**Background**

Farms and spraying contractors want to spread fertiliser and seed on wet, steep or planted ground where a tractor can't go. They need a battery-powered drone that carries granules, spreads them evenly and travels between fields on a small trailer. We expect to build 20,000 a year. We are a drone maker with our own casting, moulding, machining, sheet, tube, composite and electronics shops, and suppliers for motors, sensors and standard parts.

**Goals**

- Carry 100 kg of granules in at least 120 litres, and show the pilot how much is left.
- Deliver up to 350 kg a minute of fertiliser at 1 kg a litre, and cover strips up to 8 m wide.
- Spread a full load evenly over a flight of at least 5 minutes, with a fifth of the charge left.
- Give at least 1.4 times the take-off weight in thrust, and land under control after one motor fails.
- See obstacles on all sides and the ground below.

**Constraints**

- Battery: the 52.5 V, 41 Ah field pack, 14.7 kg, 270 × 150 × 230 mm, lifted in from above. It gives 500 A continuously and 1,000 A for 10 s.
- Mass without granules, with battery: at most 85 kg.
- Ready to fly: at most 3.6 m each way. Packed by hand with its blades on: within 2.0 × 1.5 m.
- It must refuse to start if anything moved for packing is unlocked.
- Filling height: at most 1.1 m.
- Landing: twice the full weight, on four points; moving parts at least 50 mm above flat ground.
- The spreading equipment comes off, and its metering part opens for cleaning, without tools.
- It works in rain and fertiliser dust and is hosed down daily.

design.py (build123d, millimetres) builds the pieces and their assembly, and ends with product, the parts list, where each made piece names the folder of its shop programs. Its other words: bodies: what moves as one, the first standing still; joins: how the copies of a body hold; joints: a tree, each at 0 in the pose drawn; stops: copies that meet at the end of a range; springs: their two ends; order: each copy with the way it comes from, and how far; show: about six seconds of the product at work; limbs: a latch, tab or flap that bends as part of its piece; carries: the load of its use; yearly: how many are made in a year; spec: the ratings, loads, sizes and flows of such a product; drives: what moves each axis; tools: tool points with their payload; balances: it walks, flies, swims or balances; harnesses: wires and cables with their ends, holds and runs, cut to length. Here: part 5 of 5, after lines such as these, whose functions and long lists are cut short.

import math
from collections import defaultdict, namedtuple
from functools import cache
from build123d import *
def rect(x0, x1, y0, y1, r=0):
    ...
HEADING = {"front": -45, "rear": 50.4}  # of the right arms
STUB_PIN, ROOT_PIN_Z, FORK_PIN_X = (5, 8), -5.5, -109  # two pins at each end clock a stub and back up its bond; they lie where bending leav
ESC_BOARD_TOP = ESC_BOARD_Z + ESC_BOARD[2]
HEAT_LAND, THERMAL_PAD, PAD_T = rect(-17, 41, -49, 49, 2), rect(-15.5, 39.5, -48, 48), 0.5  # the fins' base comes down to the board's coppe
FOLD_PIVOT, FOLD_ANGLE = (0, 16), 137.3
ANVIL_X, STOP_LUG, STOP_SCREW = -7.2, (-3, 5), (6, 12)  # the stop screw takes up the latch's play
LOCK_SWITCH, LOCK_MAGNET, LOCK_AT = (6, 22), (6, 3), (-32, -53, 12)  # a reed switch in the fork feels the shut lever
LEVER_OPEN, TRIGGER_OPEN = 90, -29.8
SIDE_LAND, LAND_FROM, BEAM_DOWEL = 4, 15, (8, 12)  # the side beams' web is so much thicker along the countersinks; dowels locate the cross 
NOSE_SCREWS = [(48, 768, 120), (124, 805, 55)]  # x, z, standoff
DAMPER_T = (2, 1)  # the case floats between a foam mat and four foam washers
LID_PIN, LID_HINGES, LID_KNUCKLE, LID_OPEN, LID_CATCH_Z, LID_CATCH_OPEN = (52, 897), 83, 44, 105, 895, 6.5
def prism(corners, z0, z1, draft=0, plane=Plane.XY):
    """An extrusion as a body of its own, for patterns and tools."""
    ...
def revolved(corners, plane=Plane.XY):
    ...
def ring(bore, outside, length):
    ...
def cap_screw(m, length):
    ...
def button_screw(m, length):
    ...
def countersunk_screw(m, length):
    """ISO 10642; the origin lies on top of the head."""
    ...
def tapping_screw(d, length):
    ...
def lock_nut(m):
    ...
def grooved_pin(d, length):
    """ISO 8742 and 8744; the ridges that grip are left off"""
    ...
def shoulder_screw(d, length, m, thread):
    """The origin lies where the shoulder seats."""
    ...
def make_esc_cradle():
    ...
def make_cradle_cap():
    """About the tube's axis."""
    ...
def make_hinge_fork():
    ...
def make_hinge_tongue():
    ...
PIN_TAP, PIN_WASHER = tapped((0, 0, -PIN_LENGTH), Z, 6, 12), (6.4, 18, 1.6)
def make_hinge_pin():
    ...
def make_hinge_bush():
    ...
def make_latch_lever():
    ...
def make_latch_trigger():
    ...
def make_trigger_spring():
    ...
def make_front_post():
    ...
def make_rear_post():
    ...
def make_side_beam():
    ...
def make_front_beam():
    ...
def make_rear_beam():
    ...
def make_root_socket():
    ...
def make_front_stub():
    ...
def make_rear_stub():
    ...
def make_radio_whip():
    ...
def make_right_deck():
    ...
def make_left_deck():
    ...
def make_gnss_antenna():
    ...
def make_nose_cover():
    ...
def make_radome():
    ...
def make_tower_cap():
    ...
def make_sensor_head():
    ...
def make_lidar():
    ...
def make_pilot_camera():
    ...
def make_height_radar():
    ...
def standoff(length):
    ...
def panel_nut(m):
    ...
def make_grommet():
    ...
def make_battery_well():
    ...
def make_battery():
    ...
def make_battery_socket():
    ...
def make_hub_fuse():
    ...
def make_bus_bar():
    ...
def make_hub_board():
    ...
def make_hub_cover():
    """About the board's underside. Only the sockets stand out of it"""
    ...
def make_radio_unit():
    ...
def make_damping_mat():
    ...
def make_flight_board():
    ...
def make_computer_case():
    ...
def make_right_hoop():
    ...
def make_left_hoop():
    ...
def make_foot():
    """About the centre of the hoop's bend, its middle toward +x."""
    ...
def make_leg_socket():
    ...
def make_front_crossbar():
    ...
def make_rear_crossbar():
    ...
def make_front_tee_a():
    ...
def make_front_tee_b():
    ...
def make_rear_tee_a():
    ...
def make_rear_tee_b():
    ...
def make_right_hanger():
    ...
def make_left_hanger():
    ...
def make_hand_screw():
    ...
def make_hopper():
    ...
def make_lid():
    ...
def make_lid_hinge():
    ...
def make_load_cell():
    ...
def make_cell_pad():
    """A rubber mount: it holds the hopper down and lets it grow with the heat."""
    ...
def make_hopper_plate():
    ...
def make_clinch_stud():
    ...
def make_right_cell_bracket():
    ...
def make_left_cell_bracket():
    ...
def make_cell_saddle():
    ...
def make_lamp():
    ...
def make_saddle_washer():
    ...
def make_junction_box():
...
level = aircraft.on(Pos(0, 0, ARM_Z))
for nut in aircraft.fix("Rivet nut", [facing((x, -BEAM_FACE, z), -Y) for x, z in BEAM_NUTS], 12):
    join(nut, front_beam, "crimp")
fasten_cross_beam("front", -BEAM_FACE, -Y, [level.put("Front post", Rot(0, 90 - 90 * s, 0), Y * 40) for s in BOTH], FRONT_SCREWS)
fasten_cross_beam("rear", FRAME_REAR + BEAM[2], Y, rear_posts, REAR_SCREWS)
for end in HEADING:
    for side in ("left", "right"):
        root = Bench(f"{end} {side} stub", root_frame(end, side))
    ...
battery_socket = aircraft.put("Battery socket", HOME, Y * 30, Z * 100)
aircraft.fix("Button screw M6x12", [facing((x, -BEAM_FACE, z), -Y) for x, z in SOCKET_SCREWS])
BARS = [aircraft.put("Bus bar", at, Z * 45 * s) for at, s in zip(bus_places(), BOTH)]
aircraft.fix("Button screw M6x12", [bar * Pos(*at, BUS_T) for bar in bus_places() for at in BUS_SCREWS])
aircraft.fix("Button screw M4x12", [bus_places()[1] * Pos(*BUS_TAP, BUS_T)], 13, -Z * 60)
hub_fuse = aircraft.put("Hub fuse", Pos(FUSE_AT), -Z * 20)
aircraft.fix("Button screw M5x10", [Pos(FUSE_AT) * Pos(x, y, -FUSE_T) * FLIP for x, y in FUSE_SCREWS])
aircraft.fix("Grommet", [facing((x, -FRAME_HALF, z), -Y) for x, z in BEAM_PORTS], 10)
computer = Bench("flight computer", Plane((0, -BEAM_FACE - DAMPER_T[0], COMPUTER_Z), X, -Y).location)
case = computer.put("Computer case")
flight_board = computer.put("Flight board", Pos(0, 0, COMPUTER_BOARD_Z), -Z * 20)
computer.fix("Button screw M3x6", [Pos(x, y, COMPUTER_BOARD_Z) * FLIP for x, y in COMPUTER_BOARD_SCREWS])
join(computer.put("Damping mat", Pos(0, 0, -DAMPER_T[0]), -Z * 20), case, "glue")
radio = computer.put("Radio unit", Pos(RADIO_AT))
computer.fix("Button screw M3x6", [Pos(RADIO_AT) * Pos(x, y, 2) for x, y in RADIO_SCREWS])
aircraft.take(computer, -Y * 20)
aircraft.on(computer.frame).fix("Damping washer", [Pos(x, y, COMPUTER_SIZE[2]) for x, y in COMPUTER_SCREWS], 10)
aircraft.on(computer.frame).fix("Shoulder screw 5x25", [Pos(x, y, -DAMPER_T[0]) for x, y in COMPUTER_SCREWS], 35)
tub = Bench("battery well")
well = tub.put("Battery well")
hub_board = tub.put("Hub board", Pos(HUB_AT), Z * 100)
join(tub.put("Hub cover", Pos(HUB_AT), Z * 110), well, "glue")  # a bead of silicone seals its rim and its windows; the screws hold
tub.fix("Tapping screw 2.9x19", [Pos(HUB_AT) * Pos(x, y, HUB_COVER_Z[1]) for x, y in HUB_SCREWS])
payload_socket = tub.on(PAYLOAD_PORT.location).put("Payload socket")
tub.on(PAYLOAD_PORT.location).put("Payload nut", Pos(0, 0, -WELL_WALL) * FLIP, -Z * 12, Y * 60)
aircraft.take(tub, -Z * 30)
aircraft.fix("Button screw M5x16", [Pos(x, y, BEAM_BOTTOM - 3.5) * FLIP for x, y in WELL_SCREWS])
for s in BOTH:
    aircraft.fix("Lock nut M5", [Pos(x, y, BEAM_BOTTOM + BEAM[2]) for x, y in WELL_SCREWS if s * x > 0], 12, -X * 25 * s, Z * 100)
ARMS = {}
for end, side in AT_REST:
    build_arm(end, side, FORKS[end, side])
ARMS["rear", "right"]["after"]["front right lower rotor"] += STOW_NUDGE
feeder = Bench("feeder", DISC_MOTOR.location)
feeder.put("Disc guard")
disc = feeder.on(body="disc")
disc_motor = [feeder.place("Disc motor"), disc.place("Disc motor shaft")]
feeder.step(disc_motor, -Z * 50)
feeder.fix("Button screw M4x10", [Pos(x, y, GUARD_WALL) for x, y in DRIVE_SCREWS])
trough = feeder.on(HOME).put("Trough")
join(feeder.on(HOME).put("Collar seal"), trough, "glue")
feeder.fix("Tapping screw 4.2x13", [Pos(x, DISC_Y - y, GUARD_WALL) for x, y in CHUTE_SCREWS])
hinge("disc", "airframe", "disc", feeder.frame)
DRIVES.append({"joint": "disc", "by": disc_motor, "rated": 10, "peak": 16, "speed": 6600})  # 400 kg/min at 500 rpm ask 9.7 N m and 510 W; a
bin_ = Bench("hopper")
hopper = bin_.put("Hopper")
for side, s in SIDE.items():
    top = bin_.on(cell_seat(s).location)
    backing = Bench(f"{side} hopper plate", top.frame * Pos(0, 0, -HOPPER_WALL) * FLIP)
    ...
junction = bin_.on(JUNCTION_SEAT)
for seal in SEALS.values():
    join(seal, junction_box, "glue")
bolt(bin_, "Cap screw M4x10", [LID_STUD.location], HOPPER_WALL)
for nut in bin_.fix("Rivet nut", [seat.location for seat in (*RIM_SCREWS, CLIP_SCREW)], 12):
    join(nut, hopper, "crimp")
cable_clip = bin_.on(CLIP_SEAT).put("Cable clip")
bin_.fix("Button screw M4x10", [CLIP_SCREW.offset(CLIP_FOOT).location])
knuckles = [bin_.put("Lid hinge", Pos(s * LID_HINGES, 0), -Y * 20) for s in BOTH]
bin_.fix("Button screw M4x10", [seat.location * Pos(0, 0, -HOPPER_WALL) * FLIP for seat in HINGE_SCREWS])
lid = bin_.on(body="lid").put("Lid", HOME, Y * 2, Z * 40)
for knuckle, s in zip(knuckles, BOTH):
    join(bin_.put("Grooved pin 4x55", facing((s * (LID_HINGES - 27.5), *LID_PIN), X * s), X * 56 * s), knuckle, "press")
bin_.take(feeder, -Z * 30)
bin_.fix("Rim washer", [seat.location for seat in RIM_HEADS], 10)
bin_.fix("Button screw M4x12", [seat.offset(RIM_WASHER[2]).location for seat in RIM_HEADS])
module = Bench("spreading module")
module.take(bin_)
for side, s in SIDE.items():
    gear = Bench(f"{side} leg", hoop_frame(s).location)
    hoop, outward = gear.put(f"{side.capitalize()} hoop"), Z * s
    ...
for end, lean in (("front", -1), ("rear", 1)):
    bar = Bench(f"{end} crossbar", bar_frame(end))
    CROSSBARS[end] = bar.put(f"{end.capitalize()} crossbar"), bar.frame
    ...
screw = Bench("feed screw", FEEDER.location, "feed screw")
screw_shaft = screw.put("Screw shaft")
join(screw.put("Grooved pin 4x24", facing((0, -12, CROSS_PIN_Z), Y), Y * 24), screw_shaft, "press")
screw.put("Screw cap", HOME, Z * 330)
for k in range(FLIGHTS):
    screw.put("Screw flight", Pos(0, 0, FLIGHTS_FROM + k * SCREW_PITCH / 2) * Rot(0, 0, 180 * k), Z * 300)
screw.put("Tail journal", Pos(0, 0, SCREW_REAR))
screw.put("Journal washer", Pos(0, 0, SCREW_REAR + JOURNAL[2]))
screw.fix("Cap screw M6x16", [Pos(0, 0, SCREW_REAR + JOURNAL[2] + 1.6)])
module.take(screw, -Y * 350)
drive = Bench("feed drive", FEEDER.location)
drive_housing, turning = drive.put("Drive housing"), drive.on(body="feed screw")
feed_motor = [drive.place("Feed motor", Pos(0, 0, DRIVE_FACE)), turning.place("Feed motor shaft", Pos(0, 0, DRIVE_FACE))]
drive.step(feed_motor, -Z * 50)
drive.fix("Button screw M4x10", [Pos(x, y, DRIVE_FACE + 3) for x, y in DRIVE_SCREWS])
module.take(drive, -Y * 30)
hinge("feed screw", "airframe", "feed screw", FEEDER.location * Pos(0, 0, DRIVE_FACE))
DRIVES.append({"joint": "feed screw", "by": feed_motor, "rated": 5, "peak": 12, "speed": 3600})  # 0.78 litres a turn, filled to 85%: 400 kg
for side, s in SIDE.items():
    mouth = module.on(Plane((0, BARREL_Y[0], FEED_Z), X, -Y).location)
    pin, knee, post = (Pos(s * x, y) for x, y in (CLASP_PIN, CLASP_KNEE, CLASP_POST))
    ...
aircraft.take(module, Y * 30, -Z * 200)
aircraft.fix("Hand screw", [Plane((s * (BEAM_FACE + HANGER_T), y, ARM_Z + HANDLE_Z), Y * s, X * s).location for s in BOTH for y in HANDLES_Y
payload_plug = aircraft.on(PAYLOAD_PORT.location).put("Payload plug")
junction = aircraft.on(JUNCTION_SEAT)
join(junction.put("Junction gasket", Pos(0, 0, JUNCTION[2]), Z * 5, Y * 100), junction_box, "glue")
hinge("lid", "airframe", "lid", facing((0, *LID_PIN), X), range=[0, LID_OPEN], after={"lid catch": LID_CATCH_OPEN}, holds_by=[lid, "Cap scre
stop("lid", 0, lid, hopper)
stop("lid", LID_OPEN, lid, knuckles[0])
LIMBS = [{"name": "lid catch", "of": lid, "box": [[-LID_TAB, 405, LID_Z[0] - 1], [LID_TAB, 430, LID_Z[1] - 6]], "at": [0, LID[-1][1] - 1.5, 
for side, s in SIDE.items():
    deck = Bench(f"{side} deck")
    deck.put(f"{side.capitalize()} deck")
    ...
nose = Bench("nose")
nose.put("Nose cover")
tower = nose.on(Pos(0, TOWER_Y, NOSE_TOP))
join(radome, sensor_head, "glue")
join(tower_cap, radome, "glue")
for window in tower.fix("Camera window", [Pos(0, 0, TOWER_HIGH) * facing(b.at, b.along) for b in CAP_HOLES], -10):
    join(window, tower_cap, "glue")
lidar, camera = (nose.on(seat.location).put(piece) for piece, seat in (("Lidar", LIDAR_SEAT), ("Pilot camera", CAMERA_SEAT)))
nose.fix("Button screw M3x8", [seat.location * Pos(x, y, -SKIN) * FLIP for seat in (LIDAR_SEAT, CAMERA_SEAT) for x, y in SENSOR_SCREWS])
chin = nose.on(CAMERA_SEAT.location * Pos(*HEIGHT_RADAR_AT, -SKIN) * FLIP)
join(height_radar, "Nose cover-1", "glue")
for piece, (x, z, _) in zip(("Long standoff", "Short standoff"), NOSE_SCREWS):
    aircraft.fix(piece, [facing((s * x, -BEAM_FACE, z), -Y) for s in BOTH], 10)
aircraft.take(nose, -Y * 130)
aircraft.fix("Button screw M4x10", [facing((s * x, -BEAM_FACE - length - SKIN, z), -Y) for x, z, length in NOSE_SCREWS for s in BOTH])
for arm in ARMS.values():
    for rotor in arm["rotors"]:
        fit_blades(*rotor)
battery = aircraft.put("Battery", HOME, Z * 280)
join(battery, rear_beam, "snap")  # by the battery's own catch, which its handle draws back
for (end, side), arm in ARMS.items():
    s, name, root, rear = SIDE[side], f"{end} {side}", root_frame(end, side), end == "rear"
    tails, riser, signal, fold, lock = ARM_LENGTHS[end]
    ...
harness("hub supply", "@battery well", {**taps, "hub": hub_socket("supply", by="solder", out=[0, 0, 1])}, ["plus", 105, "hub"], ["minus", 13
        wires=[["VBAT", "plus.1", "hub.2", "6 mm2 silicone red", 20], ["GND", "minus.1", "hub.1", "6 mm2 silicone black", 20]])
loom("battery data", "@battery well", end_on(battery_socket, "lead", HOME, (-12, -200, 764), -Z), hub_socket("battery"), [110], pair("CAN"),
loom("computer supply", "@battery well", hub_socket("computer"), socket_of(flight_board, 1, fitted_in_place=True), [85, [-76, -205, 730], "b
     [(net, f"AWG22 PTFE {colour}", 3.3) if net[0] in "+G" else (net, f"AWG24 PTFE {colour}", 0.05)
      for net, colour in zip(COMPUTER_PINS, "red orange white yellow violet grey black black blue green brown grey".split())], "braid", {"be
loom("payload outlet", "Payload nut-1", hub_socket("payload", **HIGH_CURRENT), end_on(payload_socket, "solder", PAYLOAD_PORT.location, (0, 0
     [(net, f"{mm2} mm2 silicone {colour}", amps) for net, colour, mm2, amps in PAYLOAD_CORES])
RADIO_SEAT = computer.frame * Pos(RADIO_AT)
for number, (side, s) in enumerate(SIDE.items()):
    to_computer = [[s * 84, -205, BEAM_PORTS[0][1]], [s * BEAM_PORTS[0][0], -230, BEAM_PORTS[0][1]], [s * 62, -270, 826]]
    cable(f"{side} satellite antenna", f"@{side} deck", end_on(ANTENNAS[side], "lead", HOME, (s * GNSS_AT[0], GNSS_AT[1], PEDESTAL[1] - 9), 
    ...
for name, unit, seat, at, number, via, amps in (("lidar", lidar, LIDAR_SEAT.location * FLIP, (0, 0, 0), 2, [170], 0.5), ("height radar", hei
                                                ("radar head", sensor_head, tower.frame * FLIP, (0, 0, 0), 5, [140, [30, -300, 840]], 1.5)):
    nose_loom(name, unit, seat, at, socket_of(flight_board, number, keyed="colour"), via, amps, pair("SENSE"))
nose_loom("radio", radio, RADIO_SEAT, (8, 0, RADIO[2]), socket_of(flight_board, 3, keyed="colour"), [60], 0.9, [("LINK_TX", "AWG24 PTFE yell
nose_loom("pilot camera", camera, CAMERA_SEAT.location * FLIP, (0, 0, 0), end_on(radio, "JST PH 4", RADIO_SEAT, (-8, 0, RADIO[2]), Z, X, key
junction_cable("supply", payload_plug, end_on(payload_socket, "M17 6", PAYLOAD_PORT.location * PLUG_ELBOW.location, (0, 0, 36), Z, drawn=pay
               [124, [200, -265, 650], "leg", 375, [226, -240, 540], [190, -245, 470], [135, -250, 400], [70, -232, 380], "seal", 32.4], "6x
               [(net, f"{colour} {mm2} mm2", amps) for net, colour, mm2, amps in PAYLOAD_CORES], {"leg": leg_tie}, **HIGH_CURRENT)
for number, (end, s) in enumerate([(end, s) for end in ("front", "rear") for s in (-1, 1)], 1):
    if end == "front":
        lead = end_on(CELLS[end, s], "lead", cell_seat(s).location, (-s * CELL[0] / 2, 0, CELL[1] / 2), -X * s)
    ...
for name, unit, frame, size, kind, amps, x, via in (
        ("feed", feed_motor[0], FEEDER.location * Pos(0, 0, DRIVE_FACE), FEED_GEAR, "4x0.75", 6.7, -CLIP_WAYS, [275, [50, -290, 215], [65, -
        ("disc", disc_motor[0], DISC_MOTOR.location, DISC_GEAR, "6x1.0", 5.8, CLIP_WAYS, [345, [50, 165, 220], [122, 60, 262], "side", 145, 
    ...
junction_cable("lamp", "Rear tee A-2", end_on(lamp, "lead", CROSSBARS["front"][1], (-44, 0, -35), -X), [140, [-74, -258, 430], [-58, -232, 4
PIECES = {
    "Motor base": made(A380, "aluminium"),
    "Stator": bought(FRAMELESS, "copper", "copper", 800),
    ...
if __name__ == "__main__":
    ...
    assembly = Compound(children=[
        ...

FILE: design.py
        *[at * prism(THERMAL_PAD, ESC_BOARD_TOP, ESC_BOARD_TOP + PAD_T) for at in PLACES["Thermal pad"]],  # Thermal pad
        *[at * make_esc_cradle() for at in PLACES["ESC cradle"]],  # ESC cradle
        *[at * make_cradle_cap() for at in PLACES["Cradle cap"]],  # Cradle cap
        *[at * make_hinge_fork() for at in PLACES["Hinge fork"]],  # Hinge fork
        *[at * make_hinge_tongue() for at in PLACES["Hinge tongue"]],  # Hinge tongue
        *[at * make_hinge_pin() for at in PLACES["Hinge pin"]],  # Hinge pin
        *[at * ring(*PIN_WASHER) for at in PLACES["Pin washer"]],  # Pin washer
        *[at * make_hinge_bush() for at in PLACES["Hinge bush"]],  # Hinge bush
        *[at * set_screw(*STOP_SCREW) for at in PLACES["Stop screw"]],  # Stop screw
        *[at * make_latch_lever() for at in PLACES["Latch lever"]],  # Latch lever
        *[at * make_latch_trigger() for at in PLACES["Latch trigger"]],  # Latch trigger
        *[at * make_trigger_spring() for at in PLACES["Trigger spring"]],  # Trigger spring
        *[at * revolved(rect(0, LOCK_SWITCH[0] / 2, 0, LOCK_SWITCH[1])) for at in PLACES["Lock switch"]],  # Lock switch
        *[at * revolved(rect(0, LOCK_MAGNET[0] / 2, 0, LOCK_MAGNET[1])) for at in PLACES["Lock magnet"]],  # Lock magnet
        *[at * make_front_post() for at in PLACES["Front post"]],  # Front post
        *[at * make_rear_post() for at in PLACES["Rear post"]],  # Rear post
        *[at * make_side_beam() for at in PLACES["Side beam"]],  # Side beam
        *[at * make_front_beam() for at in PLACES["Front beam"]],  # Front beam
        *[at * make_rear_beam() for at in PLACES["Rear beam"]],  # Rear beam
        *[at * make_root_socket() for at in PLACES["Root socket"]],  # Root socket
        *[at * make_front_stub() for at in PLACES["Front stub"]],  # Front stub
        *[at * make_rear_stub() for at in PLACES["Rear stub"]],  # Rear stub
        *[at * make_radio_whip() for at in PLACES["Radio whip"]],  # Radio whip
        *[at * make_right_deck() for at in PLACES["Right deck"]],  # Right deck
        *[at * make_left_deck() for at in PLACES["Left deck"]],  # Left deck
        *[at * make_gnss_antenna() for at in PLACES["GNSS antenna"]],  # GNSS antenna
        *[at * panel_nut(12) for at in PLACES["Antenna nut"]],  # Antenna nut
        *[at * make_nose_cover() for at in PLACES["Nose cover"]],  # Nose cover
        *[at * make_radome() for at in PLACES["Radome"]],  # Radome
        *[at * make_tower_cap() for at in PLACES["Tower cap"]],  # Tower cap
        *[at * revolved(rect(0, 5.95, 0.6, 2.1)) for at in PLACES["Camera window"]],  # Camera window
        *[at * make_sensor_head() for at in PLACES["Sensor head"]],  # Sensor head
        *[at * make_lidar() for at in PLACES["Lidar"]],  # Lidar
        *[at * make_pilot_camera() for at in PLACES["Pilot camera"]],  # Pilot camera
        *[at * make_height_radar() for at in PLACES["Height radar"]],  # Height radar
        *[at * standoff(NOSE_SCREWS[0][2]) for at in PLACES["Long standoff"]],  # Long standoff
        *[at * standoff(NOSE_SCREWS[1][2]) for at in PLACES["Short standoff"]],  # Short standoff
        *[at * make_grommet() for at in PLACES["Grommet"]],  # Grommet
        *[at * make_battery_well() for at in PLACES["Battery well"]],  # Battery well
        *[at * make_battery() for at in PLACES["Battery"]],  # Battery
        *[at * make_battery_socket() for at in PLACES["Battery socket"]],  # Battery socket
        *[at * make_bus_bar() for at in PLACES["Bus bar"]],  # Bus bar
        *[at * make_hub_fuse() for at in PLACES["Hub fuse"]],  # Hub fuse
        *[at * make_hub_board() for at in PLACES["Hub board"]],  # Hub board
        *[at * make_hub_cover() for at in PLACES["Hub cover"]],  # Hub cover
        *[at * make_flight_board() for at in PLACES["Flight board"]],  # Flight board
        *[at * make_computer_case() for at in PLACES["Computer case"]],  # Computer case
        *[at * make_damping_mat() for at in PLACES["Damping mat"]],  # Damping mat
        *[at * ring(5, 10, DAMPER_T[1]) for at in PLACES["Damping washer"]],  # Damping washer
        *[at * make_radio_unit() for at in PLACES["Radio unit"]],  # Radio unit
        *[at * make_right_hoop() for at in PLACES["Right hoop"]],  # Right hoop
        *[at * make_left_hoop() for at in PLACES["Left hoop"]],  # Left hoop
        *[at * make_foot() for at in PLACES["Foot"]],  # Foot
        *[at * make_leg_socket() for at in PLACES["Leg socket"]],  # Leg socket
        *[at * make_front_crossbar() for at in PLACES["Front crossbar"]],  # Front crossbar

        *[at * make_rear_crossbar() for at in PLACES["Rear crossbar"]],  # Rear crossbar
        *[at * make_front_tee_a() for at in PLACES["Front tee A"]],  # Front tee A
        *[at * make_front_tee_b() for at in PLACES["Front tee B"]],  # Front tee B
        *[at * make_rear_tee_a() for at in PLACES["Rear tee A"]],  # Rear tee A
        *[at * make_rear_tee_b() for at in PLACES["Rear tee B"]],  # Rear tee B
        *[at * make_right_hanger() for at in PLACES["Right hanger"]],  # Right hanger
        *[at * make_left_hanger() for at in PLACES["Left hanger"]],  # Left hanger
        *[at * make_hand_screw() for at in PLACES["Hand screw"]],  # Hand screw
        *[at * make_hopper() for at in PLACES["Hopper"]],  # Hopper
        *[at * make_lid() for at in PLACES["Lid"]],  # Lid
        *[at * make_lid_hinge() for at in PLACES["Lid hinge"]],  # Lid hinge
        *[at * make_load_cell() for at in PLACES["Load cell"]],  # Load cell
        *[at * make_cell_pad() for at in PLACES["Cell pad"]],  # Cell pad
        *[at * ring(6.4, 30, 1.5) for at in PLACES["Hopper washer"]],  # Hopper washer
        *[at * make_hopper_plate() for at in PLACES["Hopper plate"]],  # Hopper plate
        *[at * make_clinch_stud() for at in PLACES["Clinch stud"]],  # Clinch stud
        *[at * ring(4, 6, -10) for at in PLACES["Rivet nut"]],  # Rivet nut
        *[at * make_right_cell_bracket() for at in PLACES["Right cell bracket"]],  # Right cell bracket
        *[at * make_left_cell_bracket() for at in PLACES["Left cell bracket"]],  # Left cell bracket
        *[at * make_cell_saddle() for at in PLACES["Cell saddle"]],  # Cell saddle
        *[at * make_lamp() for at in PLACES["Lamp"]],  # Lamp
        *[at * make_saddle_washer() for at in PLACES["Saddle washer"]],  # Saddle washer
        *[at * make_junction_box() for at in PLACES["Junction box"]],  # Junction box
        *[at * make_junction_lid() for at in PLACES["Junction lid"]],  # Junction lid
        *[at * make_junction_gasket() for at in PLACES["Junction gasket"]],  # Junction gasket
        *[at * make_upper_cable_seal() for at in PLACES["Upper cable seal"]],  # Upper cable seal
        *[at * make_lower_cable_seal() for at in PLACES["Lower cable seal"]],  # Lower cable seal
        *[at * make_spreader_board() for at in PLACES["Spreader board"]],  # Spreader board
        *[at * make_trough() for at in PLACES["Trough"]],  # Trough
        *[at * make_collar_seal() for at in PLACES["Collar seal"]],  # Collar seal
        *[at * ring(*RIM_WASHER) for at in PLACES["Rim washer"]],  # Rim washer
        *[at * make_screw_flight() for at in PLACES["Screw flight"]],  # Screw flight
        *[at * make_screw_cap() for at in PLACES["Screw cap"]],  # Screw cap
        *[at * make_screw_shaft() for at in PLACES["Screw shaft"]],  # Screw shaft
        *[at * make_tail_journal() for at in PLACES["Tail journal"]],  # Tail journal
        *[at * make_drive_coupling() for at in PLACES["Drive coupling"]],  # Drive coupling
        *[at * set_screw(5, 8) for at in PLACES["Set screw"]],  # Set screw
        *[at * make_drive_housing() for at in PLACES["Drive housing"]],  # Drive housing
        *[at * spreader_motor(FEED_GEAR) for at in PLACES["Feed motor"]],  # Feed motor
        *[at * output_shaft(FEED_GEAR, 21) for at in PLACES["Feed motor shaft"]],  # Feed motor shaft
        *[at * spreader_motor(DISC_GEAR) for at in PLACES["Disc motor"]],  # Disc motor
        *[at * output_shaft(DISC_GEAR, DISC_DROP - 0.5, 6) for at in PLACES["Disc motor shaft"]],  # Disc motor shaft
        *[at * make_right_clasp() for at in PLACES["Right clasp"]],  # Right clasp
        *[at * make_left_clasp() for at in PLACES["Left clasp"]],  # Left clasp
        *[at * make_clasp_lever() for at in PLACES["Clasp lever"]],  # Clasp lever
        *[at * ring(6.4, 12, 0.5) for at in PLACES["Wave washer"]],  # Wave washer
        *[at * ring(*PIVOT_WASHER) for at in PLACES["Pivot washer"]],  # Pivot washer
        *[at * ring(6.4, 12, 1.6) for at in PLACES["Journal washer"]],  # Journal washer
        *[at * shoulder_screw(5, 25, 4, 8) for at in PLACES["Shoulder screw 5x25"]],  # Shoulder screw 5x25
        *[at * shoulder_screw(6, 10, 5, 12) for at in PLACES["Shoulder screw 6x10"]],  # Shoulder screw 6x10
        *[at * shoulder_screw(6, 20, 5, 12) for at in PLACES["Shoulder screw 6x20"]],  # Shoulder screw 6x20
        *[at * make_disc_guard() for at in PLACES["Disc guard"]],  # Disc guard
        *[at * make_spreading_disc() for at in PLACES["Spreading disc"]],  # Spreading disc
        *[at * make_disc_cap() for at in PLACES["Disc cap"]],  # Disc cap
        *[at * make_payload_socket() for at in PLACES["Payload socket"]],  # Payload socket
        *[at * panel_nut(16) for at in PLACES["Payload nut"]],  # Payload nut
        *[at * make_payload_plug() for at in PLACES["Payload plug"]],  # Payload plug
        *[at * make_cable_clip() for at in PLACES["Cable clip"]],  # Cable clip
        *[at * button_screw(3, 6) for at in PLACES["Button screw M3x6"]],  # Button screw M3x6
        *[at * button_screw(3, 8) for at in PLACES["Button screw M3x8"]],  # Button screw M3x8
        *[at * button_screw(3, 18) for at in PLACES["Button screw M3x18"]],  # Button screw M3x18
        *[at * button_screw(4, 8) for at in PLACES["Button screw M4x8"]],  # Button screw M4x8
        *[at * button_screw(4, 10) for at in PLACES["Button screw M4x10"]],  # Button screw M4x10
        *[at * button_screw(4, 12) for at in PLACES["Button screw M4x12"]],  # Button screw M4x12
        *[at * button_screw(4, 16) for at in PLACES["Button screw M4x16"]],  # Button screw M4x16
        *[at * button_screw(4, 40) for at in PLACES["Button screw M4x40"]],  # Button screw M4x40
        *[at * button_screw(5, 10) for at in PLACES["Button screw M5x10"]],  # Button screw M5x10
        *[at * button_screw(5, 16) for at in PLACES["Button screw M5x16"]],  # Button screw M5x16
        *[at * button_screw(5, 40) for at in PLACES["Button screw M5x40"]],  # Button screw M5x40
        *[at * button_screw(6, 12) for at in PLACES["Button screw M6x12"]],  # Button screw M6x12
        *[at * button_screw(6, 16) for at in PLACES["Button screw M6x16"]],  # Button screw M6x16
        *[at * button_screw(6, 50) for at in PLACES["Button screw M6x50"]],  # Button screw M6x50
        *[at * button_screw(6, 55) for at in PLACES["Button screw M6x55"]],  # Button screw M6x55
        *[at * button_screw(8, 12) for at in PLACES["Button screw M8x12"]],  # Button screw M8x12
        *[at * button_screw(8, 16) for at in PLACES["Button screw M8x16"]],  # Button screw M8x16
        *[at * cap_screw(3, 8) for at in PLACES["Cap screw M3x8"]],  # Cap screw M3x8
        *[at * cap_screw(4, 10) for at in PLACES["Cap screw M4x10"]],  # Cap screw M4x10
        *[at * cap_screw(4, 25) for at in PLACES["Cap screw M4x25"]],  # Cap screw M4x25
        *[at * cap_screw(5, 70) for at in PLACES["Cap screw M5x70"]],  # Cap screw M5x70
        *[at * cap_screw(5, 80) for at in PLACES["Cap screw M5x80"]],  # Cap screw M5x80
        *[at * cap_screw(6, 16) for at in PLACES["Cap screw M6x16"]],  # Cap screw M6x16
        *[at * cap_screw(6, 20) for at in PLACES["Cap screw M6x20"]],  # Cap screw M6x20
        *[at * cap_screw(8, 45) for at in PLACES["Cap screw M8x45"]],  # Cap screw M8x45
        *[at * countersunk_screw(8, 20) for at in PLACES["Countersunk screw M8x20"]],  # Countersunk screw M8x20
        *[at * grooved_pin(4, 24) for at in PLACES["Grooved pin 4x24"]],  # Grooved pin 4x24
        *[at * grooved_pin(4, 55) for at in PLACES["Grooved pin 4x55"]],  # Grooved pin 4x55
        *[at * grooved_pin(*STUB_PIN) for at in PLACES["Grooved pin 5x8"]],  # Grooved pin 5x8
        *[at * grooved_pin(6, 45) for at in PLACES["Grooved pin 6x45"]],  # Grooved pin 6x45
        *[at * grooved_pin(*BEAM_DOWEL) for at in PLACES["Grooved pin 8x12"]],  # Grooved pin 8x12
        *[at * lock_nut(4) for at in PLACES["Lock nut M4"]],  # Lock nut M4
        *[at * lock_nut(5) for at in PLACES["Lock nut M5"]],  # Lock nut M5
        *[at * lock_nut(6) for at in PLACES["Lock nut M6"]],  # Lock nut M6
        *[at * tapping_screw(2.9, 6.5) for at in PLACES["Tapping screw 2.9x6.5"]],  # Tapping screw 2.9x6.5
        *[at * tapping_screw(2.9, 9.5) for at in PLACES["Tapping screw 2.9x9.5"]],  # Tapping screw 2.9x9.5
        *[at * tapping_screw(2.9, 19) for at in PLACES["Tapping screw 2.9x19"]],  # Tapping screw 2.9x19
        *[at * tapping_screw(3.5, 9.5) for at in PLACES["Tapping screw 3.5x9.5"]],  # Tapping screw 3.5x9.5
        *[at * tapping_screw(4.2, 13) for at in PLACES["Tapping screw 4.2x13"]],  # Tapping screw 4.2x13
        *[at * tapping_screw(4.2, 19) for at in PLACES["Tapping screw 4.2x19"]],  # Tapping screw 4.2x19
    ])

PAYLOAD, PAYLOAD_AT = 100, [0, 80, 485]  # kg; the middle of 100 litres in the hopper
triggers = {f"{end} right trigger": TRIGGER_OPEN for end in HEADING}
ready, folded = {**ARMS["front", "right"]["after"], "rear right latch": LEVER_OPEN / 3}, {**ARMS["rear", "right"]["after"], "rear right fold": FOLD_ANGLE}
working = {f"{name} rotor": 720 * (1 if hand == "CCW" else -1) * round(way(frame)[2]) for arm in ARMS.values() for name, frame, hand, _ in arm["rotors"]}
SHOW = [
    {"move": {**triggers, "lid catch": LID_CATCH_OPEN}, "seconds": 0.2},
    {"move": {**ready, "lid": 90}, "seconds": 0.8},
    {"move": {"front right fold": FOLD_ANGLE}, "seconds": 0.7},
    {"move": folded, "seconds": 0.7},
    {"move": {**ready, "rear right fold": 0}, "seconds": 0.6},
    {"move": {"front right fold": 0}, "seconds": 0.6},
    {"move": {**dict.fromkeys(ready, 0), **triggers, "lid": 0}, "seconds": 0.8},
    {"move": {**dict.fromkeys(triggers, 0), "lid catch": 0}, "seconds": 0.2},
    {"move": {**working, "feed screw": -360, "disc": 720}, "light": True, "seconds": 3, "steady": True},
]

product = {
    "name": "Coaxial farm drone with granule spreader",
    "yearly": 20000,
    "pieces": {name: piece if "bought" in piece else {"folder": name.lower().replace(" ", "_"), **piece} for name, piece in PIECES.items()},
    "bodies": BODIES,
    "joins": JOINS,
    "joints": JOINTS,
    "stops": STOPS,
    "springs": SPRINGS,
    "limbs": LIMBS,
    "drives": DRIVES,
    "harnesses": HARNESSES,
    "balances": True,
    "tools": [{"on": hopper, "at": PAYLOAD_AT, "payload_kg": PAYLOAD}],
    "carries": [{"on": [hopper], "newtons": 9.81 * PAYLOAD}],
    "order": ORDER,
    "show": SHOW,
    "spec": {"grams": 75000, "size": [3220, None, None], "volts": 52.5},
}
